**Hand-over after the customer visit: wind-up rocking robots**

The customer is a gift and nostalgia brand. It has no factory, so we make the toy complete and it goes straight to their shops. They want a tin wind-up table toy: two robots on a rocking base, with a spaceship turning above them. Once wound, the toy rocks fore and aft, the robots nod and their arms swing. It is sold to adult collectors and labelled as not for children.

What they need:

- **Volume:** 100,000 a year.
- **Price:** no more than €5 ex works, packed. They will drop the project above that.
- **Editions:** at least two colour schemes from the same tools.
- **Size, standing level:** at most 175 mm long and 170 mm high. Nothing, moving parts included, may need more than 130 mm of width, because it stands on a narrow shelf.
- **Weight:** under 200 g, for postage.
- **Winding:** by hand, at most 8 turns of the key.
- **Running:** the spaceship turns for at least 40 seconds on a full wind, and the robots nod for at least the first 20. The toy runs on a bare table or a tablecloth, indoors.
- **At rest:** it comes back level by itself and does not fall over when nudged.
- **Rough hands:** people will keep winding a tight spring, so the key must take the 0.34 N m torque of EN 71-1. They will also pick the toy up by the spaceship, which must stay on under a 90 N pull.
- **Fingers:** no cut edge where a hand winds the key.

The toy mates with nothing but a hand and a table. Processes and suppliers are open. The brand changes only the artwork between editions, and it has no service department, so nothing should need adjusting after sale.

The designer's answer:

**1. What makes it rock**

The toy stands on a curved rocker of 150 mm radius, with its centre of gravity about 44 mm up. It therefore rights itself with 0.17 kg × 9.81 × (150 − 44) = 177 N mm per radian, or 3.1 N mm a degree. I estimate its natural rate at about 140 swings a minute.

A crank could push the toy over. Tipping it to 10° takes ½ × 177 × 0.175² = 2.7 N mm of work in a quarter turn of the crank, but a small spring geared up to that rate gives only about 1. The spaceship has to turn anyway, so I make it lopsided and let it do the work. Its unbalance, about 130 g mm by estimate, would tilt the toy by only 130 × 0.0098 / 3.1 = 0.4° if it turned slowly. It must turn just under the natural rate, at about 130 a minute, so that the swing builds up.

**2. Spring and gearing**

Forty seconds at 130 a minute is 87 turns of the ship. Eight turns of the key therefore need a step-up of at least 11.

- One mesh of 18.75 on an 8-tooth pinion would need a 150-tooth wheel. At module 0.5 that is 75 mm across, under a deck 40 mm high.
- Two meshes, 40/8 and 30/8, give the same 18.75 in a motor 48 mm long. The second is a crown wheel, which also turns the drive upright.

The spring is hardened strip, 9.525 × 0.1 mm and 840 mm long. It has 16 coils when run down and 22 when tight, so it takes six turns and gives 112 turns of the ship. At 1050 MPa in the tight coils the torque is 1050 × 9.525 × 0.1² / 6 = 16.7 N mm. Half wound it gives 13 N mm, which is 0.69 N mm at the mast before friction. Rocking takes about 0.3.

**3. Holding the speed**

Without a brake the ship would run past the natural rate. An air vane does little at these speeds without another mesh. I use a 15-point star that rattles a weighted pallet, driven 36/8 from the second shaft. At 130 ship turns a minute the star makes 156, so the pallet swings 39 times a second. The bob's inertia sets how much torque is left for rocking.

**4. Carrying the ship**

Two bearings inside the motor would be about 20 mm apart, with the ship 100 mm above them, and it would wobble. A tapered tower between the robots puts the upper bearing in its cap. The bearings are then 88 mm apart and the ship is only 34 mm above the upper one. The lower bearing is a steel bridge in the motor, where a brass washer takes the weight.

The ship is PVC, heavier for its size than polystyrene. Two booms of 54 mm carry heavy pods; a 36 mm boom opposite carries a light one. The pods sweep 115 mm and pass about 29 mm above the open heads.

The ship's socket is moulded 1.8 mm wide and pushed on to the mast's heated tip, so that plastic fills two grooves. Under 90 N the groove faces carry 90 / (2 × 1.13 mm²) = 40 MPa, which is high for PVC. The pull then passes to a pressed collar under the bridge. The bridge's rear bar takes 90 × 16.5 / 25.5 = 58 N, 12.9 mm out from its spine. In 1.21 mm sheet that would be 6 × 58 × 12.9 / (4 × 1.21²) = 770 MPa, far past the yield of S355. The same force would twist the 3.6 mm wide spine at 58 × 14.7 / (0.267 × 3.6 × 1.21²) = 610 MPa in shear, which is worse still. S355 would have to be about 2.4 mm thick, and the wheels above and below leave room for barely 2.

The bridge is therefore 1.52 mm thick and of hardened carbon steel, with a yield of 1000 MPa. Its rear bar then bends at 6 × 58 × 12.9 / (4 × 1.52²) = 490 MPa. The spine is worst off just in front of the mast:

- Twist: (58 × 14.7 + 90 × 0.6) / (0.255 × 3.6 × 1.52²) = 430 MPa in shear.
- Bending: 6 × 32 × 13.8 / (3.6 × 1.52²) = 320 MPa.
- Together: √(320² + 3 × 430²) = 810 MPa.

All this is for a pull in line with the mast. On one far pod, 90 N would load the boom to 6 × 90 × 45 / (8.5 × 2.8²) = 365 MPa, several times what PVC bears, and bend the mast. Both must become thicker, unless the brand, which has yet to be asked, wants the pull at the hull only.

**5. Robots that need no drive**

A linkage to two heads and four arms would cost parts and torque. Instead everything hangs loose on 1.2 mm wires in 1.35 mm holes. Each head's weight lies above its hinge, so it tips over its balance point through 33° as the toy rocks. Arms hang below their wire. The head's wire sticks out far enough to stop an arm that is swung right up.

**6. Thin sheet and folded tabs**

Bodies, tower and base are 0.25 mm DC01 steel, painted. They weigh about 80 g together, so 0.5 mm sheet would take the toy past 200 g. The price rules out screws and rivets: sheet parts join by their own tabs, folded through slots or, at the tower's seam, round each other.

The rocker is HIPS, 157 × 62 × 2.5 mm, with rounded edges. A steel one would need hemming all round and would scratch tables. The base's tabs fold under it. The middle pair is sunk; the end pairs touch the table at about 17° and so limit the swing. A lively motor may then let them mark it, so they must be sunk too, and the rocker given moulded stops instead.

**7. Where hands go**

The key projects through a 25.4 mm window whose rim is curled back behind the wall. Under 0.34 N m:

- The arbor's 2.4 mm square sees 340 / (0.208 × 2.4³), or about 120 MPa in shear.
- With the ship held, a main-wheel tooth takes 340 / 12 = 28 N. Its stress is 6 × 28 × 1.14 / (1.21 × 0.97²) = 170 MPa, so the wheel is S355 at module 0.6.
- A crown tooth then takes 68 / 7.5 = 9 N at its tip, 2 mm from the disc. That twists its 1 × 0.46 mm foot at 9 × 2 / (0.25 × 1 × 0.46²) = 340 MPa, more than brass C260 would bear without a set. The crown wheel is therefore of carbon steel, hardened after bending: with a yield of 1000 MPa it bears about 580 in shear. The heat treatment adds to its cost, and the spindle's soft knurl cannot bite into the wheel, so their press fit must be tested at 68 N mm.
- Turned backward, each of the two ratchet tongues pushes with 340 / (2 × 5.8) = 29 N.

**Making, at 100,000 a year**

- Sheet parts: stamped or drawn, each in its own die. Slots and bearing holes are pierced there, so no sheet part is drilled. The key is tumbled before it is nickel-plated, to round its edges.
- Bridge and crown wheel: carbon steel strip, stamped and bent soft, then hardened and tempered.
- Rocker, ship, noses and acetal spring hub: injection moulded in their own colour.
- Arbor, spindles and mast: cold-headed C10C steel with knurled seats.
- Pinions: C360 brass, turned and hobbed.
- Shared parts: both tower halves are alike, one pinion serves mast and star, and one spindle serves star and pallet.
- Bought in: spring strip and wire. There are no cables, batteries or ball bearings.

**Assembly**

1. Press wheels, pinions and pallet on their spindles. Put pinion, washer, bridge and collar on the mast.
2. Put hub and spring in the barrel, swage on the main wheel and press in the arbor.
3. Stand everything on the motor cover, put the ratchet on the arbor's square, lower the frame over the pointed pivots, fold the tabs and press on the key.
4. Build each robot: jaw, side pans, shoulder wire, arms, then the head with its nose and wire.
5. Tab the robots to the deck. Lift the motor in, bring its key out through the window and tab it.
6. Join the tower halves and cap, lower them over the mast and tab them down. Pinch the mast above the cap.
7. Fit the rocker and fold the base's tabs.
8. Grip the mast, heat its tip and push on the ship. Wind and test.

Folded tabs are not meant to be reopened, so a faulty toy is replaced.

**Check against the brief**

| Target | Verdict |
|---|---|
| 175 long, 130 wide, 170 high | Met: 157 (160 with a rear arm thrown back), 115 across the ship's sweep, 150 |
| Under 200 g | Met by estimate: 170 g; weigh the first toys |
| At most 8 turns | Met: 6 |
| 40 s running | To be tested: I count on five of the six turns, which give 94 of the ship in about 45 s |
| 20 s nodding | To be tested: estimate 24 s on a table, 22 s on a cloth |
| Level at rest, steady | Met: self-righting; sideways it tips only past atan(31/44) = 35° |
| 0.34 N m on the key | To be tested with the ship held by hand: the ratchet, the acetal hub's knurled seat and the hardened crown wheel's press fit. Arbor, main wheel and crown teeth stand it, the teeth at 340 of 580 MPa in shear |
| 90 N on the ship | Missed on a far pod: boom and mast too thin. In line with the mast, socket and collar to be tested; the bridge stands it, at 810 of 1000 MPa. Lifting the toy takes 1.7 N |
| No cut edge at the key | Met at the window, whose rim is curled, and under the base's end walls, which are hemmed. Missed at the upright ends of its side walls, which are bare and must be hemmed or covered. The key's own blanked edges are tumbled: to be tested |
| Two colour schemes | Met: paint and plastic colour only |
| No adjustment after sale | Not shown: nothing can be adjusted, so the oil must last; how long it does is to be tested |
| 100,000 a year | To be confirmed with the shops; dies, moulds and heading suit it |
| €5 | Not costed, which must be done, packing included, before dies are ordered; tabs, shared parts and plain pierced bearings serve it, the hardening of crown wheel and bridge and the hems add to it |
| Labelled not for children | Not in the model yet: the artwork must carry it |

Weak spots still open:

- The swing depends on friction. A dry motor may nod for only about 8 s, so pivots are oiled and the bob's height is settled on the first motors.
- There is no stop lever and no slip clutch. Forcing the ship backward on a tight spring, or winding on hard while holding it, can damage teeth; only a clutch would prevent that, and the brand must be asked if it wants one. Up to 0.34 N m on the key the teeth must hold, hence the hardened crown wheel.
- Most other cut edges are not hemmed, which suits a collector's piece but not a child's toy. Thin sheet cuts adults too, so edges within a finger's reach are deburred before painting, and the lower edges of the base's end walls, where a hand holds the toy to wind it, are hemmed inward; that adds press work. The robots' bodies and the tower's ears leave no room for hems, so their painted edges must be tried for sharpness.
- A nose hangs on a 2.4 mm stem, which 90 N would load to 20 MPa, about the limit for HIPS. A 3 mm stem would bring that to 13.
- The bridge is springy. By estimate, a pull of more than about 50 N on the ship lifts the mast's pinion out of the crown wheel. It should drop back in as the wheels turn, which is to be tested; if it doesn't, the bridge must be stiffer.

design.py (build123d, millimetres) builds the pieces and their assembly, and ends with product, the parts list, where each made piece names the folder of its shop programs. Its other words: bodies: what moves as one, the first standing still; joins: how the copies of a body hold; joints: a tree, each at 0 in the pose drawn; stops: copies that meet at the end of a range; couples: gears, screws, belts and cables; followers: pushed along until they touch; rocks: how it rocks; springs: their two ends; order: each copy with the way it comes from, and how far; show: about six seconds of the product at work; pushed: stays until it is moved on; bends: pressed aside as the other moves; yearly: how many are made in a year; spec: the ratings, loads, sizes and flows of such a product; drives: what moves each axis. Part 1 of 2:

FILE: design.py
"""Wind-up rocking robots: a tinplate toy whose clockwork spins a lopsided spaceship, which rocks it and makes two robots nod."""

from functools import cache
from math import acos, asin, atan2, cos, degrees, hypot, pi, radians, sin, sqrt, tan

from build123d import *


# Sheet, tabs and wire
TIN, TIN_R = 0.25, 0.5
STEEL, STEEL_R = 0.46, 0.31  # motor strip
TAB_W, TAB_REACH = 3, 2.2
FOLD = 0.6  # inside radius of a folded tab, in thicknesses
SLOT_PLAY = 0.15  # round a tab in its slot
RELIEF = 0.5  # beside a lanced tab
WIRE_D, WIRE_HOLE = 1.2, 1.35
PINCH_L, WIRE_TIP, END_PLAY = 1.8, 1.2, 0.3
HEM_R = 0.145  # inside a fold of 180 degrees, which takes one thickness

# Rocker and base
ROCKER_L, ROCKER_W, ROCKER_T, ROCKER_R = 157, 62, 2.5, 150
ROCKER_CORNER, ROCKER_EDGE = 4, 0.6
DECK_L, DECK_W, DECK_Z = 142, 50, 40
SIDE_FLARE, END_FLARE, END_DEPTH, END_GAP, END_LAP = 2, 12, 14.5, 1.5, 3  # the ends stop short of the rocker and are hemmed inward
WINDOW_D, WINDOW_X, WINDOW_Z = 25.4, 3.8, 26
RIM_R, RIM_LEG = 0.25, 0.3  # the window's rim is curled right round, so that its cut edge lies behind the wall
FOOT_TAB_W, FOOT_TAB_REACH, FOOT_TAB_ROOT = 6, 4, 1
FOOT_TABS = ((-22, 0), (0, 0.8), (22, 0))  # angle along the rocker, depth sunk into it
DECK_WAY = (-3.5, 11, -3.5, 12, 3)  # opening under the tower for mast and main wheel
MOTOR_DROP, MOTOR_SHIFT = 3.6, 8.7  # the motor comes in so much low and to the left, until its key meets the window

# Tower, cap and mast: outlines are (radius, height, corner radius)
TOWER_H, TOWER_R = 58.5, 24
TOWER = [(TOWER_R, 0), (TOWER_R, 17.4, 1.5), (22.5, 19.2, 1.5), (17.9, 54, 5), (11.2, TOWER_H, 4), (6.5, TOWER_H)]
TOWER_TABS = (60, 120)  # degrees round each half
SEAM_TABS = ((0, 9), (2, 38))  # stretch of the outline, height
EAR_W, EAR_H, EAR_LAP = 4.6, 2.4, 1.6  # the seam's ears: how far they stand out, and how far the long one is folded back
CAP_R, CAP_H = 9.3, 10.7
CAP = [(CAP_R, 0), (CAP_R, 8.4, 5), (2.6, CAP_H, 6), (0, CAP_H)]
CAP_TAB_Y = TIN / 2 + 0.04 - CAP_R
MAST_D, MAST_HOLE, MAST_PINCH = 2, 2.15, 2.2

# Ship: three like pods, two on long booms and one on a short one
SHIP_Z, SHIP_TURN, SHIP_SLOPE = 143.2, 288, 4.8
BOOMS = ((-41, 54), (41, 54), (180, 36))  # direction, length
BOOM_ROOT, BOOM_TIP, BOOM_T, BOOM_EDGE, HULL_BLEND = 9, 6, 2.8, 1.1, 5
POD_D, POD_CURVE, POD_ARC, POD_END = 6.8, 28, 78, 2.7
POD_CORES = ((1.2, 3.4), (1.2, 3.4), (3.4, 1.8))  # width and skin; cored from below, the far pods left heavy and the near one light
POD_CORE_ARC = 62
BOSS_D, BOSS_H = 5.5, 5.2
SOCKET_D, SOCKET_MOULDED_D, SOCKET_DEPTH = 2, 1.8, 5.4  # moulded narrow: what the mast's hot tip melts aside fills its grooves
GROOVE_D, GROOVE_L, GROOVES_DOWN = 1.6, 0.8, (2.6, 3.9)  # two grooves under the mast's knurled tip

# Robots: x forward and z up from the middle of the torso's foot
ROBOT_X = (52.5, -52.5)
TORSO_L, TORSO_H, BAND_W, TORSO_R = 24, 33, 16.4, 1.75
TORSO_W, PAN_DEPTH, PAN_EDGE, PAN_PLAY = 18.8, 3.8, 1, 0.03
PAN_TAB_W, PAN_TAB_L, PAN_TAB_SLIT, PAN_TAB_PLAY = 1.1, 3, 0.3, 0.04
PAN_TAB_Z = (8, 24)  # rear tabs
TORSO_TAB_W = 7  # into the deck
PAN_STOP_IN, PAN_STOP_UP = 2.2, 1.4  # lugs at the band's feet, against which the pans are pushed home
NECK_L, NECK_W, NECK_H, NECK_R = 16.4, 10.4, 1, 0.6
NECK_TAB_X, NECK_TAB_W, NECK_TAB_REACH = 6.6, 9.4, 1  # the jaw's tabs
JAW_W, JAW_FRONT, JAW_H = 13.8, 12.1, 6.2  # the hem of the lip passes freely behind the chin
JAW_RAMP = 2.3  # length of the edges on which the open head rests
JAW_LUG = [(3, JAW_H), (-1.3, 10.8, 0.4), (-8.6, 10.2, 2.5)]  # x, height over the jaw's underside
HINGE_X, HINGE_Z = -5.2, 41.3
HEAD_W, HEAD_FRONT, HEAD_REAR, HEAD_TOP, HEAD_LIP, HEAD_NAPE = 14.8, 16.4, -9.1, 19.4, -3.7, -0.3  # from the hinge, mouth level
HEAD_CHEEK = [(8, HEAD_LIP, 0.3), (4, 0, 0.2), (3.7, -3.5, 3), (-3.4, -3.5, 3), (-3.4, HEAD_NAPE, 0.2)]
HEAD_LAP_L, HEAD_LAP_W = 7, 2  # under the crown and inside the back
LIP_W, LIP_LAP = 8, 3  # the middle of the lip is hemmed
HEAD_OPEN, HEAD_SWING = 42, 32.9  # thrown back, and from there until the lip's ends land on the jaw's side walls
HEAD_WIRE_TIP = 3  # long enough to stop an arm that is swung up, however it wobbles
NOSE_D, NOSE_BELT, NOSE_UP = 8.2, 2.4, 5.5
NOSE_STEM, NOSE_HEAD_D, NOSE_HEAD_H, NOSE_CORE_D, NOSE_CORE_H = 2.4, 4, 0.7, 5.4, 2.8
SHOULDER_X, SHOULDER_Z = -4.6, 25.2
SHOULDER_R, ELBOW, ELBOW_R = 5.3, (-11.2, -15), 6  # from the shoulder wire
UPPER_ARM = [(-4.2, 2.1), (4.3, -1.9), (-3.3, -14.7), (-12.9, -11)]
FOREARM_Y, FOREARM_W, WRIST_X, ARM_HANG = -14.2, 10, 2.2, 6
ARM_DEPTH, ARM_EDGE, ARM_BOSS, ARM_PLAY = 2.6, 1.1, 0.6, 0.1
HAND_W, HAND_RISE, KNUCKLE_X, CURL_X, CURL_R, CURL = 10.4, 1.5, 7.2, 11.8, 1.75, 250
FINGERS, BEAD_W, BEAD_DEPTH = 4, 0.6, 0.2  # beads part the fingers
CURL_STOCK = 0.8  # the flat hand is cut longer by the metal that embossing thins away; the curl is drawn without it
ARM_RANGE = (-118, 127)  # a loose arm turns until it meets the head's wire

# Clockwork: the spring gives 17 N mm when wound, 13 at half wind and 10 after five of its six turns. Stepped up 18.75 times,
# those five give 94 turns of the ship in about 45 seconds. The pallet takes most of the torque, so that the toy rocks clear of its end tabs;
# the rocking takes up what is left, and so holds the ship just under the toy's own rate, at about 130 turns a minute until half run down.
MAIN_MODULE, MODULE, SHIFT, BACKLASH = 0.6, 0.5, 0.3, 0.14  # the first mesh is coarser: it takes a hand that winds on
MAIN_TEETH, PINION_TEETH, CROWN_TEETH, SECOND_TEETH, FAST_TEETH, STAR_TEETH = 40, 8, 30, 36, 8, 15
ARBOR_X, ARBOR_Z = WINDOW_X, 28.5
SECOND_Z = ARBOR_Z - sqrt((MAIN_MODULE * (MAIN_TEETH + PINION_TEETH) / 2) ** 2 - ARBOR_X**2)
STAR_X = -MODULE * (SECOND_TEETH + FAST_TEETH) / 2
PALLET_REACH = 9
PALLET_X = STAR_X - PALLET_REACH
FRAME_Y, COVER_Y = -8.7, 15.3  # the plates' inner faces
PLATE_REAR, PLATE_FRONT, PLATE_LOW, PLATE_CORNER = -25, 20, 7, 2
FLANGE_Z, FLANGE_H, COVER_LAP, CLOSING_TABS, DECK_TABS = 23, 26, 1.5, (-8, 8), (-14, 14)
RUN, SHAKE = 0.12, 0.1  # play of a pivot in its pierced hole, and of a shoulder against its plate
FRAME_PIVOT_L, COVER_PIVOT_L, PIVOT_LEAD = 1.8, 1.1, 0.4  # the frame goes on last, over long, pointed pivots
ARBOR_END, ARBOR_D, JOURNAL_D, FLOOR_SEAT_D = -31.5, 4.8, 3, 3.9
KEY_T, KEY_L, KEY_LOBE, KEY_LOBE_X, KEY_LOBE_Y, KEY_HEEL, KEY_CHAMFER = 1, 10, 4.7, 6, 2.8, 4, 2
KEY_SQUARE, KEY_BAND, KEY_SLIT, KEY_STRAP, KEY_BEND, KEY_GRIP = 2.4, 2, 1, 3.2, 0.5, 0.1  # the straps are tighter than the square by KEY_GRIP
ARBOR_TURN = 45  # the square stands on its corner when the key is level
MAIN_T, MAIN_Y, BARREL_R, BARREL_DEPTH, BARREL_CORNER = 1.21, 3.2, 9.3, 10.1, 0.5
BARREL_TABS, BARREL_TAB_W, SWAGE_H, SWAGE_SPREAD = (0, 90, 180, 270), 3, 0.15, 0.15
PILLAR_W, GATE_W = 4.8, 1.3  # the piece of the barrel's wall round which the spring's tail is buckled, and the slot on each side of it
HUB_D, HUB_BORE, HUB_KNURL_L, HUB_SEAT_L, HUB_DRAFT = 10, 4, 8, 2.8, 0.6
TANG_L, TANG_SLOT = 1.5, 1
SPRING_T, SPRING_W, SPRING_Y = 0.1, 9.525, 4.55  # 3/8 inch strip
SPRING_COILS, SPRING_BEND, SPRING_TAIL = 18, 0.5, 3
SPRING_STRESS = 1050  # MPa in every coil when it is tight on the hub: three quarters of the strip's strength
RATCHET_T, RATCHET_GAP, RATCHET_SQUARE, RATCHET_PLAY, RATCHET_LEAD = 0.38, 0.75, 3.5, 0.06, 0.5
TONGUE_R, TONGUE_W, TONGUE_ROOT, TONGUE_L, TONGUE_GAP, TONGUE_ARM = 5.8, 2, 7.5, 9, 0.8, 2
TONGUE_PRELOAD = 1.5  # degrees that a tongue is bent further than it sits
CLICKS, CLICK_L, CLICK_W = 6, 3, 2.5
SPINDLE_D, BORE_D, PIVOT_D, SHOULDER_D, SHOULDER_L = 1.9, 2, 1.4, 3, 1
CROWN_T, CROWN_R, CROWN_Y, CROWN_ROOT = 0.46, 0.38, -3.9, 1
PINION_L, PINION_Y, PINION_END, SLEEVE_D, BORE_LEAD = 3.6, 2.7, 5.4, 3.4, 0.15
STAR_T, STAR_Y, STAR_R, STAR_ROOT = 0.61, -7.6, 6, 4.7
PALLET_T, PALLET_SWING, BOB, BOB_R, BOB_STEM = 1.52, 5.4, (3, 15), 3.1, 2.8
NIB_SPAN, NIB_DIP, NIB_L, NIB_FLANK = 4.5, 0.5, 1.9, 35  # the nibs span four and a half teeth
BRIDGE_T, BRIDGE_Z, BRIDGE_BARS, BRIDGE_BAR_W, BRIDGE_TAB_W = 1.52, 19.5, (-9, 16.5), 4, 2.4  # hardened: it takes the pull on the ship
BRIDGE_NEAR, BRIDGE_FAR, BRIDGE_EYE = -1.2, 2.4, 2.7  # edges of its spine, and its radius round the mast
WASHER_D, WASHER_T, MAST_COLLAR_D, MAST_COLLAR_H = 4, 0.3, 4.4, 1.21
MAST_SPIGOT, KNURL = 1.8, 0.1  # the pinion slips over the spigot; each knurl is so much larger than its bore

DECK_UNDER = DECK_Z - TIN
JAW_Z = TORSO_H + NECK_H
JAW_HEEL = HINGE_X + (JAW_Z + TIN_R + TIN - HINGE_Z - HEAD_NAPE / cos(radians(HEAD_OPEN))) / tan(radians(HEAD_OPEN))
PAN_SLOT_Z = (BAND_W - PAN_TAB_W - TORSO_W) / 2
PAN_SLOT_L, PAN_SLOT_W = PAN_TAB_L + 2 * SLOT_PLAY, PAN_TAB_W + 2 * PAN_TAB_PLAY
ARM_Y = TORSO_W / 2 + ARM_PLAY
CAP_Z = DECK_Z + TOWER_H
MAST_TOP = SHIP_Z - BOSS_H + SOCKET_DEPTH
MAST_FOOT = BRIDGE_Z - END_PLAY - MAST_COLLAR_H
MAST_L = MAST_TOP - MAST_FOOT
MAST_PINION_Z = BRIDGE_Z + BRIDGE_T + WASHER_T
MAST_KNURLS = [(MAST_PINION_Z - MAST_FOOT, MAST_PINION_Z - MAST_FOOT + PINION_L), (MAST_L - GROOVES_DOWN[0], MAST_L - 0.5)]  # from its foot
MAST_GROOVES = [(MAST_L - down - GROOVE_L, MAST_L - down) for down in GROOVES_DOWN]
SEAT_D = BORE_D + KNURL
RATCHET_Y = FRAME_Y + RATCHET_GAP + RATCHET_T
TONGUE_RISE = degrees(atan2(RATCHET_GAP, TONGUE_L - CLICK_L))  # as it rests on its window's edge
HUB_Y, HUB_L = MAIN_Y + MAIN_T + SHAKE, BARREL_DEPTH - 2 * SHAKE
SECOND_Y = CROWN_Y - STEEL
SLEEVE_L = PINION_END - CROWN_Y - CROWN_T
SHAFT_START = -COVER_Y - COVER_PIVOT_L
HEAD_WIRE_L = HEAD_W + END_PLAY + 2 * (PINCH_L + HEAD_WIRE_TIP)
SHOULDER_WIRE_L = 2 * (ARM_Y + ARM_DEPTH + ARM_BOSS + ARM_PLAY + PINCH_L + WIRE_TIP)


# Sketch and sheet-metal features


def polar(radius, angle):
    return radius * cos(radians(angle)), radius * sin(radians(angle))


def outline(points):
    """A closed outline through (x, y) or (x, y, corner radius)."""
    with BuildSketch() as sketch:
        Polygon(*[p[:2] for p in points], align=None)
        for x, y, radius in (p for p in points if len(p) == 3):
            fillet(sketch.vertices().sort_by_distance((x, y, 0))[0], radius)
    return sketch.sketch


def inset(points, distance):
    """An open outline moved to its left, with its corner radii to suit."""
    ways = [Vector(b[0] - a[0], b[1] - a[1]).normalized() for a, b in zip(points, points[1:])]
    moved = []
    for point, before, after in zip(points, [ways[0], *ways], [*ways, ways[-1]]):
        step = Vector(0, 0, distance).cross(before + after) / (1 + before.dot(after))
        radius = [r - distance * (1 if before.cross(after).Z > 0 else -1) for r in point[2:]]
        moved.append((point[0] + step.X, point[1] + step.Y, *radius))
    return moved


def wall(points, thickness=TIN):
    """The section of a sheet whose right-hand face runs through the points."""
    return outline(points + inset(points, thickness)[::-1])


def box(x0, x1, y0, y1, radius=None):
    return [(x, y, radius) if radius else (x, y) for x, y in ((x0, y0), (x1, y0), (x1, y1), (x0, y1))]


def edge(plane, x, y, turn=0):
    """A place on a panel's edge: its y points out of the panel."""
    return Plane(plane.location * Location((x, y, 0), turn))


def panel(plane, points, thickness=TIN, mode=Mode.ADD):
    extrude(plane * outline(points), thickness, dir=plane.z_dir, mode=mode)


def pierce(plane, x, y, diameter, thickness=TIN):
    with BuildSketch(edge(plane, x, y)) as hole:
        Circle(diameter / 2)
    extrude(hole.sketch, thickness, mode=Mode.SUBTRACT)


def slot_gap(tab):
    """Half the width of a slot: the tab and the radius that it is folded to."""
    return (FOLD + 0.6) * tab


def slot(plane, tab=TIN, thickness=TIN, width=TAB_W):
    """The slot for a tab, about the plane's origin."""
    half, gap = width / 2 + SLOT_PLAY, slot_gap(tab)
    panel(plane, box(-half, half, -gap, gap), thickness, Mode.SUBTRACT)


def bend(plane, width, angle, thickness=TIN, radius=TIN_R):
    """A bend at an edge, up if the angle is positive. Gives the plane of the flange beyond it."""
    height, way = (thickness + radius, 1) if angle > 0 else (-radius, -1)
    section = Plane(plane.origin, plane.x_dir, -plane.y_dir) * outline(box(-width / 2, width / 2, 0, thickness))
    revolve(section, Axis(plane.origin + plane.z_dir * height, plane.x_dir * way), abs(angle))
    return Plane(plane.location * Pos(0, 0, height) * Rot(angle, 0, 0) * Pos(0, 0, -height))


def flap(plane, width, length, thickness=TIN):
    radius = min(width / 3, length * 0.6)
    panel(plane, [(-width / 2, 0), (width / 2, 0), (width / 2, length, radius), (-width / 2, length, radius)], thickness)


def tab(plane, grip, angle, folded, thickness=TIN, width=TAB_W, reach=TAB_REACH):
    """A tab that passes through grip and is folded over behind it; straight as it leaves the die."""
    radius = FOLD * thickness
    neck = max(grip - radius, 0)
    if not folded:
        return flap(plane, width, neck + radians(abs(angle)) * (radius + thickness / 2) + reach, thickness)
    if neck:
        panel(plane, box(-width / 2, width / 2, 0, neck), thickness)
    flap(bend(edge(plane, 0, neck), width, angle, thickness, radius), width, reach, thickness)


def rim_tab(radius, angle, folded):
    """A tab under the rim of a round wall, folded inward below the sheet that the rim stands on."""
    outer = (FOLD + 1) * TIN
    length = TIN * (1 - FOLD) + pi / 2 * (outer - TIN / 2) + TAB_REACH
    path = [(radius - outer - TAB_REACH, -2 * TIN), (radius, -2 * TIN, outer), (radius, 0)] if folded else [(radius, -length), (radius, 0)]
    span = degrees(TAB_W / radius)
    revolve(Rot(0, 0, angle - span / 2) * (Plane.XZ * wall(path)), Axis.Z, span)


def pinched_wire(diameter, length, pinches, pinch_length):
    """A wire along z, squeezed flat from each of the heights in pinches."""
    thin = diameter * 0.55
    wide = pi * (diameter**2 - thin**2) / 4 / thin + thin
    Cylinder(diameter / 2, length, align=(Align.CENTER, Align.CENTER, Align.MIN))
    for height in pinches:
        panel(Plane.XY.offset(height), box(-diameter, diameter, -diameter, diameter), pinch_length, Mode.SUBTRACT)
        with BuildSketch(Plane.XY.offset(height)) as flat:
            SlotOverall(wide, thin, rotation=90)
        extrude(flat.sketch, pinch_length)


def gear(module, teeth, shift, backlash=0, round_root=False):
    """The outline of a 20 degree involute gear, with a tooth on +x."""
    pitch, pressure = module * teeth / 2, radians(20)
    base, tip, root = pitch * cos(pressure), pitch + module * (1 + shift), pitch - module * (1.25 - shift)
    start = max(base, root)

    def half(radius):
        roll = acos(min(base / radius, 1))
        thick = module * (pi / 2 + 2 * shift * tan(pressure)) - backlash
        return degrees(thick / 2 / pitch + tan(pressure) - pressure - tan(roll) + roll)

    with BuildSketch() as sketch:
        with BuildLine():
            for middle in (360 * k / teeth for k in range(teeth)):
                for side in (-1, 1):
                    ThreePointArc(*[polar(r, middle + side * half(r)) for r in (start, (start + tip) / 2, tip)])
                Line(polar(tip, middle - half(tip)), polar(tip, middle + half(tip)))
                near, far = middle + half(start), middle + 360 / teeth - half(start)
                if round_root:
                    ThreePointArc(polar(start, near), polar(root, (near + far) / 2), polar(start, far))
                else:
                    Polyline(polar(start, near), polar(root, near), polar(root, far), polar(start, far))
        make_face()
    return sketch.sketch


def turned(points, mode=Mode.ADD):
    """A body of revolution about z through (radius, z)."""
    revolve(Plane.XZ * outline(points), Axis.Z, mode=mode)


# Rocker and base


def side_y(z):
    """Where the outside of the base's side wall stands at a height."""
    return DECK_W / 2 + (DECK_Z - z) * tan(radians(SIDE_FLARE))


def on_rocker(angle, radius):
    return radius * sin(radians(angle)), ROCKER_R - radius * cos(radians(angle))


@cache
def make_rocker():
    with BuildPart() as rocker:
        with BuildSketch(Plane.XZ):
            with Locations((0, ROCKER_R)):
                Circle(ROCKER_R)
                Circle(ROCKER_R - ROCKER_T, mode=Mode.SUBTRACT)
        extrude(amount=ROCKER_W, both=True)
        with BuildSketch(Plane.XY.offset(-1)):
            RectangleRounded(ROCKER_L, ROCKER_W, ROCKER_CORNER)
        extrude(amount=DECK_Z, mode=Mode.INTERSECT)
        fillet([e for face in rocker.faces().sort_by(SortBy.AREA)[-2:] for e in face.edges()], ROCKER_EDGE)
        for angle, sunk in FOOT_TABS:
            # each slot takes the straight tab as the rocker comes up from below
            root, tip = on_rocker(angle, ROCKER_R - ROCKER_T), on_rocker(angle, ROCKER_R + FOOT_TAB_REACH + 0.6)
            half = FOOT_TAB_W / 2 * cos(radians(angle)) + SLOT_PLAY
            x0, x1 = min(root[0], tip[0]) - half, max(root[0], tip[0]) + half
            y0, y1 = side_y(root[1]) - TIN - 0.25, side_y(tip[1]) + 0.25
            for side in (-1, 1):
                panel(Plane.XY.offset(-1), box(x0, x1, side * y0, side * y1), DECK_Z, Mode.SUBTRACT)
                if sunk:
                    panel(Plane.XY.offset(-1), box(x0 - 0.5, x1 + 0.5, side * (y0 - FOOT_TAB_REACH - 0.5), side * (y1 + 0.5), 0.5), 1 + sunk, Mode.SUBTRACT)
    return rocker.part


def curled_hole(plane, diameter, curled):
    """A round hole whose rim is curled down and back behind the sheet; the plain hole that is pierced for it is smaller."""
    outer = RIM_R + TIN
    start = diameter / 2 + outer
    if not curled:
        return pierce(plane, 0, 0, 2 * (start - pi * (outer - TIN / 2) - RIM_LEG))
    pierce(plane, 0, 0, 2 * start)
    with BuildSketch(mode=Mode.PRIVATE) as curl:
        with Locations((start, -RIM_R)):
            Circle(outer)
            Circle(RIM_R, mode=Mode.SUBTRACT)
        Polygon(*box(start, start + 1, -2, 1), align=None, mode=Mode.SUBTRACT)
        Polygon(*box(start, start + RIM_LEG, -RIM_R - outer, -2 * RIM_R), align=None)
    revolve(plane * (Plane.XZ * curl.sketch), Axis(plane.origin, plane.z_dir))


@cache
def make_base(folded=True):
    deck = Plane.XY.offset(DECK_UNDER)
    side_back, end_back = ((TIN_R + TIN) * tan(radians(90 - flare) / 2) for flare in (SIDE_FLARE, END_FLARE))
    half_l, half_w = DECK_L / 2 - end_back, DECK_W / 2 - side_back

    def down(z):
        return (DECK_Z - z) / cos(radians(SIDE_FLARE)) - side_back

    with BuildPart() as base:
        panel(deck, box(-half_l, half_l, -half_w, half_w))
        for side in (-1, 1):
            # side wall: its lower edge lies on the rocker
            flank = bend(edge(deck, 0, side * half_w, 90 - 90 * side), 2 * half_l, SIDE_FLARE - 90)
            inner = ROCKER_R - ROCKER_T - 0.02
            corner_x = DECK_L / 2 + (END_DEPTH + END_GAP) * tan(radians(END_FLARE))
            corner = down(ROCKER_R - sqrt(inner**2 - corner_x**2))
            with BuildSketch(flank):
                with BuildLine():
                    Polyline((-corner_x, corner), (-DECK_L / 2 - 0.15, 0), (DECK_L / 2 + 0.15, 0), (corner_x, corner))
                    ThreePointArc((corner_x, corner), (0, down(ROCKER_R - inner)), (-corner_x, corner))
                make_face()
            extrude(amount=TIN)
            for angle, sunk in FOOT_TABS:
                x, z = on_rocker(angle, inner - FOOT_TAB_ROOT)
                tab(edge(flank, x, down(z), -angle), FOOT_TAB_ROOT + ROCKER_T + 0.04 - sunk, -90 - SIDE_FLARE * cos(radians(angle)), folded, width=FOOT_TAB_W, reach=FOOT_TAB_REACH)
            if side < 0:
                curled_hole(edge(flank, -WINDOW_X, down(WINDOW_Z)), WINDOW_D, folded)
            # end wall, between the sides
            end = bend(edge(deck, side * half_l, 0, -90 * side), 2 * half_w, END_FLARE - 90)
            top, low = DECK_W / 2 - TIN - 0.05, side_y(DECK_Z - END_DEPTH) - TIN - 0.1
            panel(end, [(-top, 0), (top, 0), (low, END_DEPTH), (-low, END_DEPTH)])
            flap(bend(edge(end, 0, END_DEPTH), 2 * top, -180, radius=HEM_R), 2 * top, END_LAP)  # a hand holds the toy here
        panel(deck, box(*DECK_WAY), mode=Mode.SUBTRACT)
        for side, y in ((-1, FRAME_Y), (1, COVER_Y)):
            for x in DECK_TABS:
                slot(edge(deck, x, y + side * STEEL / 2), tab=STEEL)
            for angle in TOWER_TABS:
                slot(edge(deck, *polar(TOWER_R - TIN / 2 - 0.025, side * angle), side * angle + 90))
            for x in ROBOT_X:
                slot(edge(deck, x + side * (TORSO_L - TIN) / 2, 0, 90), width=TORSO_TAB_W)
    return base.part


# Tower, cap, mast and ship


def ear_root(stretch, height, side):
    """A place on the inside of the tower's wall, where an ear begins to bend out: y across the seam, z outward."""
    (r0, z0), (r1, z1) = TOWER[stretch][:2], TOWER[stretch + 1][:2]
    at = (side * (r0 + (r1 - r0) * (height - z0) / (z1 - z0)), -TIN_R - TIN, height)
    return Plane(at, (r0 - r1, 0, side * (z0 - z1)), (side * (z1 - z0), 0, r0 - r1)).offset(-TIN)


@cache
def make_tower_half(folded=True):
    """Two like halves, with ears that meet face to face at the seam. The long ears of each are folded round the short ones of the other."""
    short, turn = EAR_H - TIN_R, pi * (HEM_R + TIN / 2)
    with BuildPart() as half:
        revolve(Rot(0, 0, 180) * (Plane.XZ * wall(TOWER)), Axis.Z, 180)
        for angle in TOWER_TABS:
            rim_tab(TOWER_R, -angle, folded)
        slot(edge(Plane.XY.offset(TOWER_H - TIN), 0, CAP_TAB_Y))
        for stretch, height in SEAM_TABS:
            for side in (-1, 1):
                root = ear_root(stretch, height, side)
                panel(root.offset(-1), box(-EAR_W / 2, EAR_W / 2, 0, 1), 2, Mode.SUBTRACT)
                ear = bend(root, EAR_W, 90)
                if side > 0 and folded:
                    panel(ear, box(-EAR_W / 2, EAR_W / 2, 0, short))
                    flap(bend(edge(ear, 0, short), EAR_W, -180, radius=HEM_R), EAR_W, EAR_LAP)
                else:
                    flap(ear, EAR_W, short + (turn + EAR_LAP) * (side > 0))
    return half.part


@cache
def make_cap(folded=True):
    with BuildPart() as cap:
        revolve(Plane.XZ * wall(CAP), Axis.Z)
        pierce(Plane.XY.offset(CAP_H - 1), 0, 0, MAST_HOLE, 1)
        for angle in (90, 270):
            rim_tab(CAP_R, angle, folded)
    return cap.part


@cache
def make_mast(pinched=True):
    """Knurled for collar, pinion and ship, and grooved under its tip; pinched over the cap when it is in place, which sets the gap there."""
    with BuildPart() as mast:
        pinched_wire(MAST_D, MAST_L, [CAP_Z + CAP_H + END_PLAY - MAST_FOOT] if pinched else [], MAST_PINCH)
        turned(box(MAST_SPIGOT / 2, MAST_D, 0, MAST_COLLAR_H), Mode.SUBTRACT)
        chamfer([mast.edges().sort_by(Axis.Z)[k] for k in (0, -1)], 0.25)
        for start, end in MAST_KNURLS:
            turned(box(0, SEAT_D / 2, start, end))
        for groove in MAST_GROOVES:
            turned(box(GROOVE_D / 2, MAST_D, *groove), Mode.SUBTRACT)
    return mast.part


@cache
def make_ship(staked=True):
    """The two long booms make the unbalance; its origin is the middle of the hull.
    It is pushed on to the mast's heated tip, and its boss runs into the grooves there."""
    slope = Rot(0, SHIP_SLOPE, 0)
    with BuildPart() as ship:
        with BuildSketch(Plane(slope)) as hull:
            for direction, length in BOOMS:
                Polygon((0, -BOOM_ROOT / 2), (length, -BOOM_TIP / 2), (length, BOOM_TIP / 2), (0, BOOM_ROOT / 2), align=None, rotation=direction)
            fillet([v for v in hull.vertices() if hypot(v.X, v.Y) < BOOM_ROOT], HULL_BLEND)
        extrude(amount=BOOM_T / 2, both=True)
        fillet([e for face in ship.faces().sort_by(SortBy.AREA)[-2:] for e in face.edges() if abs(e.length - BOOM_TIP) > 0.01], BOOM_EDGE)
        for (direction, length), (core, skin) in zip(BOOMS, POD_CORES):
            boom = Plane(slope * Rot(0, 0, direction))
            bay = edge(boom, length - POD_CURVE, 0)
            with BuildPart(mode=Mode.PRIVATE) as pod:
                with BuildSketch(Plane.XZ.rotated((0, 0, -POD_ARC / 2))):
                    with Locations((POD_CURVE, 0)):
                        Circle(POD_D / 2)
                revolve(axis=Axis.Z, revolution_arc=POD_ARC)
                fillet([e for face in pod.faces().filter_by(GeomType.PLANE) for e in face.edges()], POD_END)
            add(bay.location * pod.part)
            for drop, width in ((0, core), (POD_D, core + 0.3)):
                with BuildSketch(Plane(Pos(0, 0, POD_D / 2 - skin - drop) * bay.location)):
                    with BuildLine(mode=Mode.PRIVATE):
                        arc = CenterArc((0, 0), POD_CURVE, -POD_CORE_ARC / 2, POD_CORE_ARC)
                    SlotArc(arc, width)
            loft(ruled=True, mode=Mode.SUBTRACT)
        turned([(0, 0), (0, -BOSS_H), (BOSS_D / 2 - 0.15, -BOSS_H, 0.8), (BOSS_D / 2, 0)])
        mouth, floor, bore = -BOSS_H, SOCKET_DEPTH - BOSS_H, (SOCKET_D if staked else SOCKET_MOULDED_D) / 2
        turned([(0, mouth), (SOCKET_D / 2 + 0.3, mouth), (bore, mouth + 0.3), (bore, floor), (0, floor)], Mode.SUBTRACT)
        for down in GROOVES_DOWN if staked else ():
            turned(box(GROOVE_D / 2, SOCKET_D / 2, floor - down - GROOVE_L, floor - down))
    return ship.part


# Robots


def pan_tab(plane, folded):
    """A tab slit along the band's edge. It lies over a slot of the side pan that is as long as itself,
    is pushed down round the slot's end, and holds the pan by its two edges."""
    root, tip = PAN_PLAY - FOLD * TIN - PAN_SLOT_L / 2, PAN_TAB_L / 2
    panel(plane, box(root, tip + RELIEF, -PAN_TAB_W - PAN_TAB_SLIT, 1), mode=Mode.SUBTRACT)
    tab(edge(plane, root, -PAN_TAB_W / 2, -90), 0, -90, folded, width=PAN_TAB_W, reach=tip - root - pi / 2 * (FOLD + 0.5) * TIN)


def pan_stop(foot, side):
    """A lug at the band's foot, bent in and up, across the side pan's rim."""
    inner, outer, back = TORSO_TAB_W / 2 + RELIEF, TORSO_W / 2 - PAN_DEPTH - PAN_PLAY, (FOLD + 1) * TIN
    width, root = outer - inner, edge(foot, side * (inner + outer) / 2, -back)
    panel(root, box(-width / 2 - RELIEF, width / 2 + RELIEF, 0, back), mode=Mode.SUBTRACT)
    sole = bend(root, width, -90, radius=FOLD * TIN)
    panel(sole, box(-width / 2, width / 2, 0, PAN_STOP_IN))
    flap(bend(edge(sole, 0, PAN_STOP_IN), width, -90, radius=FOLD * TIN), width, PAN_STOP_UP)


@cache
def make_torso(folded=True):
    """The band that is chest, shoulders and back."""
    top = Plane.XY.offset(TORSO_H - TIN)
    half_l, half_w, drop = TORSO_L / 2 - TORSO_R - TIN, BAND_W / 2, TORSO_H - TORSO_R - TIN
    with BuildPart() as torso:
        panel(top, box(-half_l, half_l, -half_w, half_w))
        for under, mode in ((0, Mode.ADD), (TIN, Mode.SUBTRACT)):  # the neck is an emboss
            with BuildSketch(Plane.XY.offset(TORSO_H - under)):
                RectangleRounded(NECK_L + 2 * NECK_H, NECK_W + 2 * NECK_H, NECK_R + NECK_H)
            extrude(amount=NECK_H, taper=45, mode=mode)
        for side in (-1, 1):
            slot(edge(top.offset(NECK_H), side * NECK_TAB_X, 0, 90), width=NECK_TAB_W)
            pan_tab(edge(top, 0, side * half_w, 90 - 90 * side), folded)
            face = bend(edge(top, side * half_l, 0, -90 * side), BAND_W, -90, radius=TORSO_R)
            panel(face, box(-half_w, half_w, 0, drop))
            tab(edge(face, 0, drop), TIN, -90, folded, width=TORSO_TAB_W)
            for hand in (-1, 1):
                pan_stop(edge(face, 0, drop), hand)
                for height in PAN_TAB_Z if side < 0 else ():
                    pan_tab(edge(face, hand * half_w, drop - height, -90 * hand), folded)
    return torso.part


def pan_body(inside=0, deeper=0):
    """The side pan's outside, or the punch that draws it; its face looks along +z."""
    with BuildPart() as body:
        gap = TIN + PAN_PLAY + inside
        with BuildSketch(Plane.XY.offset(-inside)):
            with Locations((0, (TORSO_H - TIN - PAN_PLAY) / 2)):
                RectangleRounded(TORSO_L - 2 * gap, TORSO_H - gap - inside, TORSO_R - inside)
        extrude(amount=inside - PAN_DEPTH - deeper)
        fillet(body.faces().sort_by(Axis.Z)[-1].edges(), PAN_EDGE - inside)
    return body.part


@cache
def make_right_side():
    with BuildPart() as pan:
        add(pan_body())
        add(pan_body(TIN, 1), mode=Mode.SUBTRACT)
        pierce(Plane.XY.offset(-TIN), SHOULDER_X, SHOULDER_Z, WIRE_HOLE)
        top = Plane((0, TORSO_H - 1, PAN_SLOT_Z), (1, 0, 0), (0, 1, 0))
        for place in (top, *[Plane((-TORSO_L / 2, height, PAN_SLOT_Z), (0, 1, 0), (1, 0, 0)) for height in PAN_TAB_Z]):
            panel(place, box(-PAN_SLOT_L / 2, PAN_SLOT_L / 2, -PAN_SLOT_W / 2, PAN_SLOT_W / 2), 1, Mode.SUBTRACT)
    return pan.part


@cache
def make_left_side():
    with BuildPart() as pan:
        add(make_right_side().mirror(Plane.XY))
    return pan.part


def arm_body(inside=0, deeper=0, wrist=WRIST_X):
    """The arm's outside as far as the wrist, or the punch that embosses it; it rises along +z."""
    with BuildSketch() as plan:
        Circle(SHOULDER_R)
        with Locations(ELBOW):
            Circle(ELBOW_R)
        Polygon(*UPPER_ARM[::-1], align=None)
        Polygon(*box(ELBOW[0], wrist + 3, FOREARM_Y - FOREARM_W / 2, FOREARM_Y + FOREARM_W / 2), align=None)
        fillet([v for v in plan.vertices() if v.X < wrist + 2 or v.Y > -SHOULDER_R], 0.8)
        if inside:
            offset(amount=-inside)
    with BuildPart() as body:
        extrude(Pos(0, 0, -deeper) * plan.sketch, ARM_DEPTH - inside + deeper)
        fillet([e for e in body.faces().sort_by(Axis.Z)[-1].edges() if e.center().X < wrist + 2 or e.center().Y > -SHOULDER_R], ARM_EDGE - inside)
        for centre, radius in (((0, 0), SHOULDER_R), (ELBOW, ELBOW_R)):
            foot = radius - ARM_EDGE - 0.1 - inside / 3
            with Locations((*centre, ARM_DEPTH - inside)):
                Cone(foot, foot - 1.5 * ARM_BOSS, ARM_BOSS, align=(Align.CENTER, Align.CENTER, Align.MIN))
        panel(Plane.XY.offset(-deeper), box(wrist, wrist + 4, FOREARM_Y - FOREARM_W, FOREARM_Y + FOREARM_W / 2 + 0.5), ARM_DEPTH + deeper, Mode.SUBTRACT)
    return body.part


def hand_path(end):
    """The back of the hand, from x = end to the wrist."""
    top = ARM_DEPTH + HAND_RISE
    return [(end, top), (KNUCKLE_X - 1, top, 2), (WRIST_X + 0.8, ARM_DEPTH, 2), (WRIST_X, ARM_DEPTH)]


@cache
def make_right_arm(curled=True):
    """The hand leaves the die flat; the curling die rolls its end and beads the fingers."""
    lengthwise, top, knuckle = Plane.XZ.offset(-FOREARM_Y), ARM_DEPTH + HAND_RISE, KNUCKLE_X + 1
    with BuildPart() as arm:
        add(arm_body())
        add(arm_body(TIN, 1), mode=Mode.SUBTRACT)
        pierce(Plane.XY, 0, 0, WIRE_HOLE, ARM_DEPTH + ARM_BOSS)
        with BuildPart():
            tip = knuckle if curled else CURL_X + radians(CURL) * (CURL_R + TIN / 2) + CURL_STOCK
            extrude(lengthwise * wall(hand_path(tip)), HAND_W / 2, both=True)
            for side in (-1, 1):
                wrist, palm = FOREARM_Y + side * (FOREARM_W / 2 - ARM_EDGE), FOREARM_Y + side * HAND_W / 2
                panel(Plane.XY, [(WRIST_X, wrist), (WRIST_X + 0.6, wrist), (WRIST_X + 1.6, palm), (WRIST_X, palm)], 2 * ARM_DEPTH, Mode.SUBTRACT)
        if curled:
            beads = [FOREARM_Y + HAND_W * (0.5 - k / FINGERS) for k in range(1, FINGERS)]
            back = [(y + step * BEAD_W / 2, top - BEAD_DEPTH * (step == 0)) for y in beads for step in (1, 0, -1)]
            fingers = wall([(FOREARM_Y + HAND_W / 2, top), *back, (FOREARM_Y - HAND_W / 2, top)])
            extrude(Plane.YZ.offset(knuckle) * fingers, CURL_X - knuckle, dir=(1, 0, 0))
            revolve(Plane.YZ.offset(CURL_X) * fingers, Axis((CURL_X, 0, top - TIN - CURL_R), (0, 1, 0)), CURL)
    return arm.part


@cache
def make_left_arm(curled=True):
    with BuildPart() as arm:
        add(make_right_arm(curled).mirror(Plane.XY))
    return arm.part


@cache
def make_jaw(folded=True):
    floor, back = Plane.XY.offset(JAW_Z), TIN_R + TIN
    front, half_w = JAW_FRONT - back, JAW_W / 2 - back
    with BuildPart() as jaw:
        panel(floor, box(JAW_HEEL, front, -half_w, half_w))
        chin = bend(edge(floor, front, 0, -90), 2 * half_w, 90)
        panel(chin, box(-JAW_W / 2, JAW_W / 2, 0, JAW_H - back))
        middle, ramp = (front + JAW_HEEL) / 2, polar(JAW_RAMP, HEAD_OPEN)
        for side in (-1, 1):
            cheek = bend(edge(floor, middle, side * half_w, 90 - 90 * side), front - JAW_HEEL, 90)
            lip = JAW_FRONT - TIN - 0.05
            panel(cheek, [(side * (x - middle), z - back, *r) for x, z, *r in [(JAW_HEEL, back), (lip, back), (lip, JAW_H), *JAW_LUG, (JAW_HEEL + ramp[0], back + ramp[1])]])
            pierce(cheek, side * (HINGE_X - middle), HINGE_Z - JAW_Z - back, WIRE_HOLE)
            # a wide tab, lanced from the floor, goes down through the neck and is folded outward under its end
            root = edge(floor, side * (NECK_TAB_X + (FOLD + 0.5) * TIN), 0, 90 * side)
            panel(root, box(-NECK_TAB_W / 2 - RELIEF, NECK_TAB_W / 2 + RELIEF, 0, NECK_TAB_REACH + 1.6), mode=Mode.SUBTRACT)
            tab(bend(root, NECK_TAB_W, -90, radius=FOLD * TIN), (1 - FOLD) * TIN + 0.06, -90, folded, width=NECK_TAB_W, reach=NECK_TAB_REACH)
    return jaw.part


@cache
def make_head():
    """A box open below, about its hinge, with the mouth level. Its weight lies over the hinge, so it tips both ways."""
    back = TIN_R + TIN
    half_w, brow = HEAD_W / 2 - back, HEAD_TOP - back
    face = Plane.YZ.offset(HEAD_FRONT - TIN)
    start = HEAD_FRONT - back
    heel = HEAD_REAR + 3 * TIN + 0.05
    with BuildPart() as head:
        panel(face, box(-half_w, half_w, HEAD_LIP, brow))
        pierce(face, 0, NOSE_UP, NOSE_STEM + 0.1)
        flap(bend(edge(face, 0, HEAD_LIP, 180), LIP_W, -180, radius=HEM_R), LIP_W, LIP_LAP)
        crown = bend(edge(face, 0, brow), 2 * half_w, -90)
        length = start - HEAD_REAR - back
        panel(crown, box(-HEAD_W / 2, HEAD_W / 2, 0, length))
        rear = bend(edge(crown, 0, length), HEAD_W - 2 * TIN - 0.2, -90)
        panel(rear, box(TIN + 0.1 - HEAD_W / 2, HEAD_W / 2 - TIN - 0.1, 0, brow - HEAD_NAPE - 0.3))
        middle = (brow + HEAD_LIP) / 2
        for side in (-1, 1):
            cheek = bend(edge(face, side * half_w, middle, -90 * side), brow - HEAD_LIP, -90)
            seam, lap = HEAD_TOP - TIN - 0.15, HEAD_TOP - TIN - 0.05 - 2 * TIN
            lap_rear = HEAD_REAR + back + 0.2
            lap_front, notch = lap_rear + HEAD_LAP_L, HEAD_NAPE + HEAD_LAP_L + RELIEF
            shape = [(start, HEAD_LIP), *HEAD_CHEEK, (heel, HEAD_NAPE), (heel, notch), (HEAD_REAR, notch), (HEAD_REAR, lap), (lap_front + RELIEF, lap), (lap_front + RELIEF, seam), (start - 0.8, seam), (start - 0.8, brow), (start, brow)]
            panel(cheek, [(side * (middle - v), start - u, *r) for u, v, *r in shape])
            pierce(cheek, side * middle, start, WIRE_HOLE)
            # a lap under the crown keeps the cheek square
            under = bend(edge(cheek, side * (middle - lap), start - (lap_front + lap_rear) / 2, 90 * side), HEAD_LAP_L, -90, radius=TIN)
            flap(under, HEAD_LAP_L, HEAD_LAP_W)
            # a second lap, inside the back, lands edge on edge on the jaw's side wall when the head is thrown back
            stop = bend(edge(cheek, side * (middle - HEAD_NAPE - HEAD_LAP_L / 2), start - heel), HEAD_LAP_L, -90, radius=TIN)
            flap(stop, HEAD_LAP_L, HEAD_LAP_W)
    return head.part


@cache
def make_nose(staked=True):
    """It stands on z = 0; its stem is melted over inside the head."""
    radius, stem = NOSE_D / 2, NOSE_STEM / 2
    with BuildPart() as nose:
        with BuildSketch(Plane.XZ):
            with BuildLine():
                Polyline((0, NOSE_BELT + radius), (0, 0), (radius - 0.2, 0), (radius, NOSE_BELT))
                CenterArc((0, NOSE_BELT), radius, 0, 90)
            make_face()
        revolve(axis=Axis.Z)
        turned([(stem, 0), (NOSE_CORE_D / 2, 0), (NOSE_CORE_D / 2 - 0.2, NOSE_CORE_H, 0.4), (stem + 0.1, NOSE_CORE_H, 0.4)], Mode.SUBTRACT)
        if staked:
            turned([(0, 0), (stem, 0), (stem, -TIN), (NOSE_HEAD_D / 2, -TIN), (NOSE_HEAD_D / 2, -TIN - NOSE_HEAD_H, 0.3), (0, -TIN - NOSE_HEAD_H)])
        else:
            turned(box(0, stem, -TIN - NOSE_HEAD_H * (NOSE_HEAD_D / NOSE_STEM) ** 2, 0))
    return nose.part


def pivot_wire(length, tip, pinched):
    """A wire along z, pinched flat outside what it carries."""
    with BuildPart() as wire:
        pinched_wire(WIRE_D, length, [tip, length - tip - PINCH_L] if pinched else [], PINCH_L)
    return wire.part


@cache
def make_head_wire(pinched=True):
    return pivot_wire(HEAD_WIRE_L, HEAD_WIRE_TIP, pinched)


@cache
def make_shoulder_wire(pinched=True):
    return pivot_wire(SHOULDER_WIRE_L, WIRE_TIP, pinched)


# Clockwork. Its round pieces lie along z, which is the toy's -y when they are fitted.


def plate_holes(plate):
    """Bearings, the same in both plates."""
    pierce(plate, ARBOR_X, ARBOR_Z, JOURNAL_D + RUN, STEEL)
    for x in (0, STAR_X, PALLET_X):
        pierce(plate, x, SECOND_Z, PIVOT_D + RUN, STEEL)


def bridge_slot(plate, x):
    half_w, half_t = BRIDGE_TAB_W / 2 + 0.04, BRIDGE_T / 2 + 0.04
    panel(edge(plate, x, BRIDGE_Z + BRIDGE_T / 2), box(-half_w, half_w, -half_t, half_t), STEEL, Mode.SUBTRACT)


@cache
def make_motor_frame(folded=True):
    """The plate on the key's side, with the ratchet's windows and two flanges that carry the cover."""
    plate = Plane.XZ.offset(-FRAME_Y)
    back = STEEL + STEEL_R
    rear, front, tip = PLATE_REAR + back, PLATE_FRONT - back, TONGUE_ROOT - TONGUE_L
    with BuildPart() as frame:
        panel(plate, box(rear, front, PLATE_LOW, DECK_UNDER, PLATE_CORNER), STEEL)
        plate_holes(plate)
        bridge_slot(plate, BRIDGE_BARS[1])
        for k in range(CLICKS):
            panel(edge(plate, ARBOR_X, ARBOR_Z, 360 * k / CLICKS), box(tip - 0.03, tip + CLICK_L, TONGUE_R - CLICK_W / 2, TONGUE_R + CLICK_W / 2), STEEL, Mode.SUBTRACT)
        for x in DECK_TABS:
            tab(edge(plate, x, DECK_UNDER), TIN + 0.05, -90, folded, STEEL)
        for x, turn in ((rear, 90), (front, -90)):
            flange = bend(edge(plate, x, FLANGE_Z, turn), FLANGE_H, -90, STEEL, STEEL_R)
            width = COVER_Y - FRAME_Y - STEEL_R
            panel(flange, box(-FLANGE_H / 2, FLANGE_H / 2, 0, width), STEEL)
            for along in CLOSING_TABS:
                tab(edge(flange, along, width), STEEL, -90, folded, STEEL)
    return frame.part


@cache
def make_motor_cover(folded=True):
    plate = Plane.XZ.offset(-COVER_Y - STEEL)
    with BuildPart() as cover:
        panel(plate, box(PLATE_REAR - COVER_LAP, PLATE_FRONT + COVER_LAP, PLATE_LOW, DECK_UNDER, PLATE_CORNER), STEEL)
        plate_holes(plate)
        for x in BRIDGE_BARS:
            bridge_slot(plate, x)
        for x in (PLATE_REAR + STEEL / 2, PLATE_FRONT - STEEL / 2):
            for along in CLOSING_TABS:
                slot(edge(plate, x, FLANGE_Z + along, 90), tab=STEEL, thickness=STEEL)
        for x in DECK_TABS:
            tab(edge(plate, x, DECK_UNDER), TIN + 0.05, 90, folded, STEEL)
    return cover.part


@cache
def make_bridge():
    """The mast's lower bearing: it runs between crown wheel and main wheel, and its bars stand in the plates."""
    with BuildPart() as bridge:
        with BuildSketch():
            Polygon(*box(BRIDGE_BARS[0], BRIDGE_BARS[1], BRIDGE_NEAR, BRIDGE_FAR), align=None)
            Circle(BRIDGE_EYE)
            for x, start in zip(BRIDGE_BARS, (BRIDGE_NEAR, FRAME_Y)):
                Polygon(*box(x - BRIDGE_BAR_W / 2, x + BRIDGE_BAR_W / 2, start, COVER_Y), align=None)
            Circle(MAST_HOLE / 2, mode=Mode.SUBTRACT)
        extrude(amount=BRIDGE_T)
        for x in BRIDGE_BARS:
            flap(edge(Plane.XY, x, COVER_Y), BRIDGE_TAB_W, COVER_PIVOT_L, BRIDGE_T)
        flap(edge(Plane.XY, BRIDGE_BARS[1], FRAME_Y, 180), BRIDGE_TAB_W, FRAME_PIVOT_L + 0.5, BRIDGE_T)
    return bridge.part


ARBOR = [  # diameter and the z at which it ends, from the cover's end
    (JOURNAL_D, SHAKE - COVER_Y),
    (FLOOR_SEAT_D, -HUB_Y - HUB_KNURL_L),
    (HUB_BORE + KNURL, -HUB_Y),
    (ARBOR_D, -FRAME_Y - SHAKE, RATCHET_LEAD),
    (JOURNAL_D, -ARBOR_END),
]


def stepped(steps, start, lead=PIVOT_LEAD):
    """The outline of a shaft from (diameter, z at which it ends, chamfer there if any), with a lead-in at both ends."""
    points = []
    for diameter, end, *broken in steps:
        radius = diameter / 2
        points += [(radius, start), *([(radius, end - broken[0]), (radius - broken[0], end)] if broken else [(radius, end)])]
        start = end
    (r0, z0), (r1, z1) = points[0], points[-1]
    return [(0, z0), (r0 - lead, z0), (r0, z0 + lead), *points[1:-1], (r1, z1 - lead), (r1 - lead, z1), (0, z1)]


@cache
def make_arbor():
    """Knurled for the spring's hub, with one square for the ratchet and one for the key."""
    with BuildPart() as arbor:
        turned(stepped(ARBOR, SHAFT_START))
        for square, start, end in ((RATCHET_SQUARE, -RATCHET_Y, -FRAME_Y - SHAKE), (KEY_SQUARE, -ARBOR_END - KEY_L, -ARBOR_END)):
            with BuildSketch(Plane.XY.offset(start)):
                Circle(ARBOR_D)
                Rectangle(square, square, mode=Mode.SUBTRACT)
            extrude(amount=end - start, mode=Mode.SUBTRACT)
    return arbor.part


@cache
def make_spring_hub():
    """The spring's tang stands in its slot. It is large, so that the inner coils bend no more than the outer ones."""
    slope, bore, flank = tan(radians(HUB_DRAFT)), HUB_BORE / 2, SPRING_T / 2
    draft, seat = HUB_L * slope, HUB_L - HUB_SEAT_L
    with BuildPart() as hub:
        turned([(bore + seat * slope, 0), (HUB_D / 2, 0), (HUB_D / 2 - draft, HUB_L), (bore, HUB_L), (bore, seat)])
        for z, wider in ((0, 0), (HUB_L, draft)):
            with BuildSketch(Plane.XY.offset(z)):
                Polygon(*box(HUB_D / 2 - TANG_L - 0.2 - wider, HUB_D, flank - TANG_SLOT - wider, flank + wider), align=None)
        loft(ruled=True, mode=Mode.SUBTRACT)
        fillet(hub.edges().sort_by_distance((HUB_D / 2, flank, HUB_L / 2))[0], SPRING_BEND)
    return hub.part


KEY_STRAPS = [(0, KEY_BAND, 1), (KEY_BAND + KEY_SLIT, KEY_L - KEY_BAND - KEY_SLIT, -1), (KEY_L - KEY_BAND, KEY_L, 1)]  # from, to, up or down


def key_strap(way, span):
    """The middle of the key's sheet across one strap."""
    peak, radius = (KEY_SQUARE - KEY_GRIP + KEY_T) / sqrt(2), KEY_BEND + KEY_T / 2
    return [(-span, 0), (-peak, 0, radius), (0, way * peak, radius), (peak, 0, radius), (span, 0)]


@cache
def make_key():
    """A butterfly key. Three straps, pressed up and down in turn, grip the arbor's square; y runs in along the arbor."""
    with BuildPart() as key:
        with BuildSketch(Plane.XY.offset(-KEY_T / 2)):
            with Locations((-KEY_LOBE_X, KEY_LOBE_Y), (KEY_LOBE_X, KEY_LOBE_Y)):
                Circle(KEY_LOBE)
            Polygon((-KEY_LOBE_X, 0), (KEY_LOBE_X, 0), (KEY_LOBE_X, KEY_L - KEY_CHAMFER), (KEY_HEEL, KEY_L), (-KEY_HEEL, KEY_L), (-KEY_LOBE_X, KEY_L - KEY_CHAMFER), align=None)
            Polygon(*box(-KEY_STRAP, KEY_STRAP, -KEY_LOBE, KEY_L + 1), align=None, mode=Mode.SUBTRACT)
        extrude(amount=KEY_T)
        for start, end, way in KEY_STRAPS:
            extrude(Plane.XZ.offset(-end) * wall(inset(key_strap(way, KEY_STRAP), -KEY_T / 2), KEY_T), end - start, dir=(0, -1, 0))
    return key.part

@cache
def make_ratchet():
    """Two sprung tongues drop into the frame's windows and hold the arbor against the spring.
    Each presses on its window's near edge, which keeps its tip 0.38 deep and the disc against the arbor's shoulder."""
    outer, inner, body = TONGUE_R + TONGUE_W / 2, TONGUE_R - TONGUE_W / 2, TONGUE_R - TONGUE_W / 2 - TONGUE_GAP
    half = [(TONGUE_ROOT, outer), (TONGUE_ROOT + TONGUE_ARM, outer, 1.9), (TONGUE_ROOT + TONGUE_ARM, 0, 2), (body, -body, 2), (-TONGUE_ROOT, -body, 0.3), (-TONGUE_ROOT, -inner)]
    radius = 5 * RATCHET_T
    with BuildPart() as ratchet:
        panel(Plane.XY, half + [(-x, -y, *r) for x, y, *r in half], RATCHET_T)
        with BuildSketch():
            RectangleRounded(RATCHET_SQUARE + RATCHET_PLAY, RATCHET_SQUARE + RATCHET_PLAY, 0.2, rotation=ARBOR_TURN)
        extrude(amount=RATCHET_T, mode=Mode.SUBTRACT)
        for side in (-1, 1):
            tongue = bend(edge(Plane.XY, side * TONGUE_ROOT, side * TONGUE_R, 90 * side), TONGUE_W, TONGUE_RISE, RATCHET_T, radius)
            length = (TONGUE_L - (radius + RATCHET_T) * sin(radians(TONGUE_RISE))) / cos(radians(TONGUE_RISE))
            panel(tongue, box(-TONGUE_W / 2, TONGUE_W / 2, 0, length), RATCHET_T)
    return ratchet.part


def rim_patch(inner, outer, width, low, high, angle, mode=Mode.ADD):
    """A piece of a ring about z, of that width at the barrel's wall."""
    span = degrees(width / BARREL_R)
    revolve(Rot(0, 0, angle - span / 2) * (Plane.XZ * outline(box(inner, outer, low, high))), Axis.Z, span, mode=mode)


@cache
def make_main_wheel():
    """Loose on the arbor; the barrel's tabs are swaged in its four slots."""
    sheet = Plane.XY.offset(-MAIN_T)
    with BuildPart() as wheel:
        extrude(sheet * gear(MAIN_MODULE, MAIN_TEETH, -SHIFT, BACKLASH, round_root=True), MAIN_T)
        pierce(sheet, 0, 0, ARBOR_D + RUN, MAIN_T)
        for angle in BARREL_TABS:
            rim_patch(BARREL_R + STEEL - MAIN_T - 0.02, BARREL_R + STEEL + 0.05, BARREL_TAB_W + 0.1, -MAIN_T, 0, angle, Mode.SUBTRACT)
    return wheel.part


BARREL = [(0, -BARREL_DEPTH - STEEL), (BARREL_R + STEEL, -BARREL_DEPTH - STEEL, BARREL_CORNER + STEEL), (BARREL_R + STEEL, 0)]
GATE_Z = MAIN_Y + MAIN_T - SPRING_Y - SPRING_W - 0.05
GATES = [sorted((side * PILLAR_W / 2, side * (PILLAR_W / 2 + GATE_W))) for side in (-1, 1)]


@cache
def make_barrel(staked=True):
    """A cup round the spring, rim on z = 0; its floor is the main wheel's second bearing.
    Two slots, open at the rim, leave a pillar for the spring's tail; it ends in one of the four tabs, so the wheel holds its top."""
    outside, top = BARREL_R + STEEL, MAIN_T + (0 if staked else 2 * SWAGE_H)
    with BuildPart() as barrel:
        revolve(Plane.XZ * wall([*BARREL[:-1], (outside, top)], STEEL), Axis.Z)
        pierce(Plane.XY.offset(-BARREL_DEPTH - STEEL), 0, 0, FLOOR_SEAT_D + RUN, STEEL)
        for angle in BARREL_TABS:
            panel(edge(Plane.XY, 0, 0, angle), box(BARREL_TAB_W / 2, outside, BARREL_TAB_W / 2, outside), top, Mode.SUBTRACT)
        for gate in GATES:
            panel(Plane.XY.offset(GATE_Z), box(-outside - 1, 0, *gate), -GATE_Z, Mode.SUBTRACT)
        for angle in BARREL_TABS if staked else ():
            rim_patch(BARREL_R - SWAGE_SPREAD, outside + SWAGE_SPREAD, BARREL_TAB_W + 2 * SWAGE_SPREAD, MAIN_T, MAIN_T + SWAGE_H, angle)
    return barrel.part


@cache
def make_second_wheel():
    with BuildPart() as wheel:
        extrude(gear(MODULE, SECOND_TEETH, -SHIFT, BACKLASH, round_root=True), STEEL)
        pierce(Plane.XY, 0, 0, BORE_D, STEEL)
    return wheel.part


@cache
def make_crown_wheel():
    """A disc whose teeth are bent down from its rim; each has the flanks of a rack."""
    flat = MODULE * CROWN_TEETH / 2 - CROWN_T / 2 - CROWN_R
    height = -CROWN_Y - CROWN_T - CROWN_R - MODULE * (FAST_TEETH / 2 + SHIFT - 1)
    tip, root = (MODULE * pi / 2 - BACKLASH) / 2 - MODULE * tan(radians(20)), CROWN_ROOT / 2
    shank = height - (root - tip) / tan(radians(20))
    sheet = Plane.XY.offset(-CROWN_T)
    with BuildPart() as crown:
        with BuildSketch(sheet):
            RegularPolygon(flat, CROWN_TEETH, major_radius=False, rotation=180 / CROWN_TEETH)
            Circle(BORE_D / 2, mode=Mode.SUBTRACT)
        extrude(amount=CROWN_T)
        for angle in (360 * k / CROWN_TEETH for k in range(CROWN_TEETH)):
            tooth = bend(edge(sheet, *polar(flat, angle), angle - 90), CROWN_ROOT, -90, CROWN_T, CROWN_R)
            panel(tooth, [(-root, 0), (root, 0), (root, shank), (tip, height), (-tip, height), (-root, shank)], CROWN_T)
    return crown.part


def pinion_bore(length):
    turned([(0, 0), (BORE_D / 2, 0), (BORE_D / 2, length - BORE_LEAD), (BORE_D / 2 + BORE_LEAD, length), (0, length)], Mode.SUBTRACT)


@cache
def make_second_pinion():
    """Its sleeve holds crown wheel and second wheel against the spindle's shoulder."""
    with BuildPart() as pinion:
        extrude(gear(MAIN_MODULE, PINION_TEETH, SHIFT), PINION_END - PINION_Y)
        turned(box(0, SLEEVE_D / 2, 0, SLEEVE_L))
        pinion_bore(SLEEVE_L)
    return pinion.part


@cache
def make_fast_pinion():
    """One on the mast, one behind the star wheel."""
    with BuildPart() as pinion:
        extrude(gear(MODULE, FAST_TEETH, SHIFT), PINION_L)
        pinion_bore(PINION_L)
    return pinion.part


def spindle_steps(seat, shoulder):
    """Pivot, shank, knurled seat, shoulder, more shank if the frame is further off, and pivot."""
    end = -FRAME_Y - SHAKE
    shank = [(SPINDLE_D, end)] if end - shoulder > 2 * SHOULDER_L else []
    return [(PIVOT_D, SHAKE - COVER_Y), (SPINDLE_D, seat), (SEAT_D, shoulder), (SHOULDER_D, shoulder + SHOULDER_L if shank else end), *shank, (PIVOT_D, FRAME_PIVOT_L - FRAME_Y)]


SECOND_SPINDLE = spindle_steps(-PINION_END, -SECOND_Y)
GOVERNOR_SPINDLE = spindle_steps(-STAR_Y - STAR_T - PINION_L, -STAR_Y)
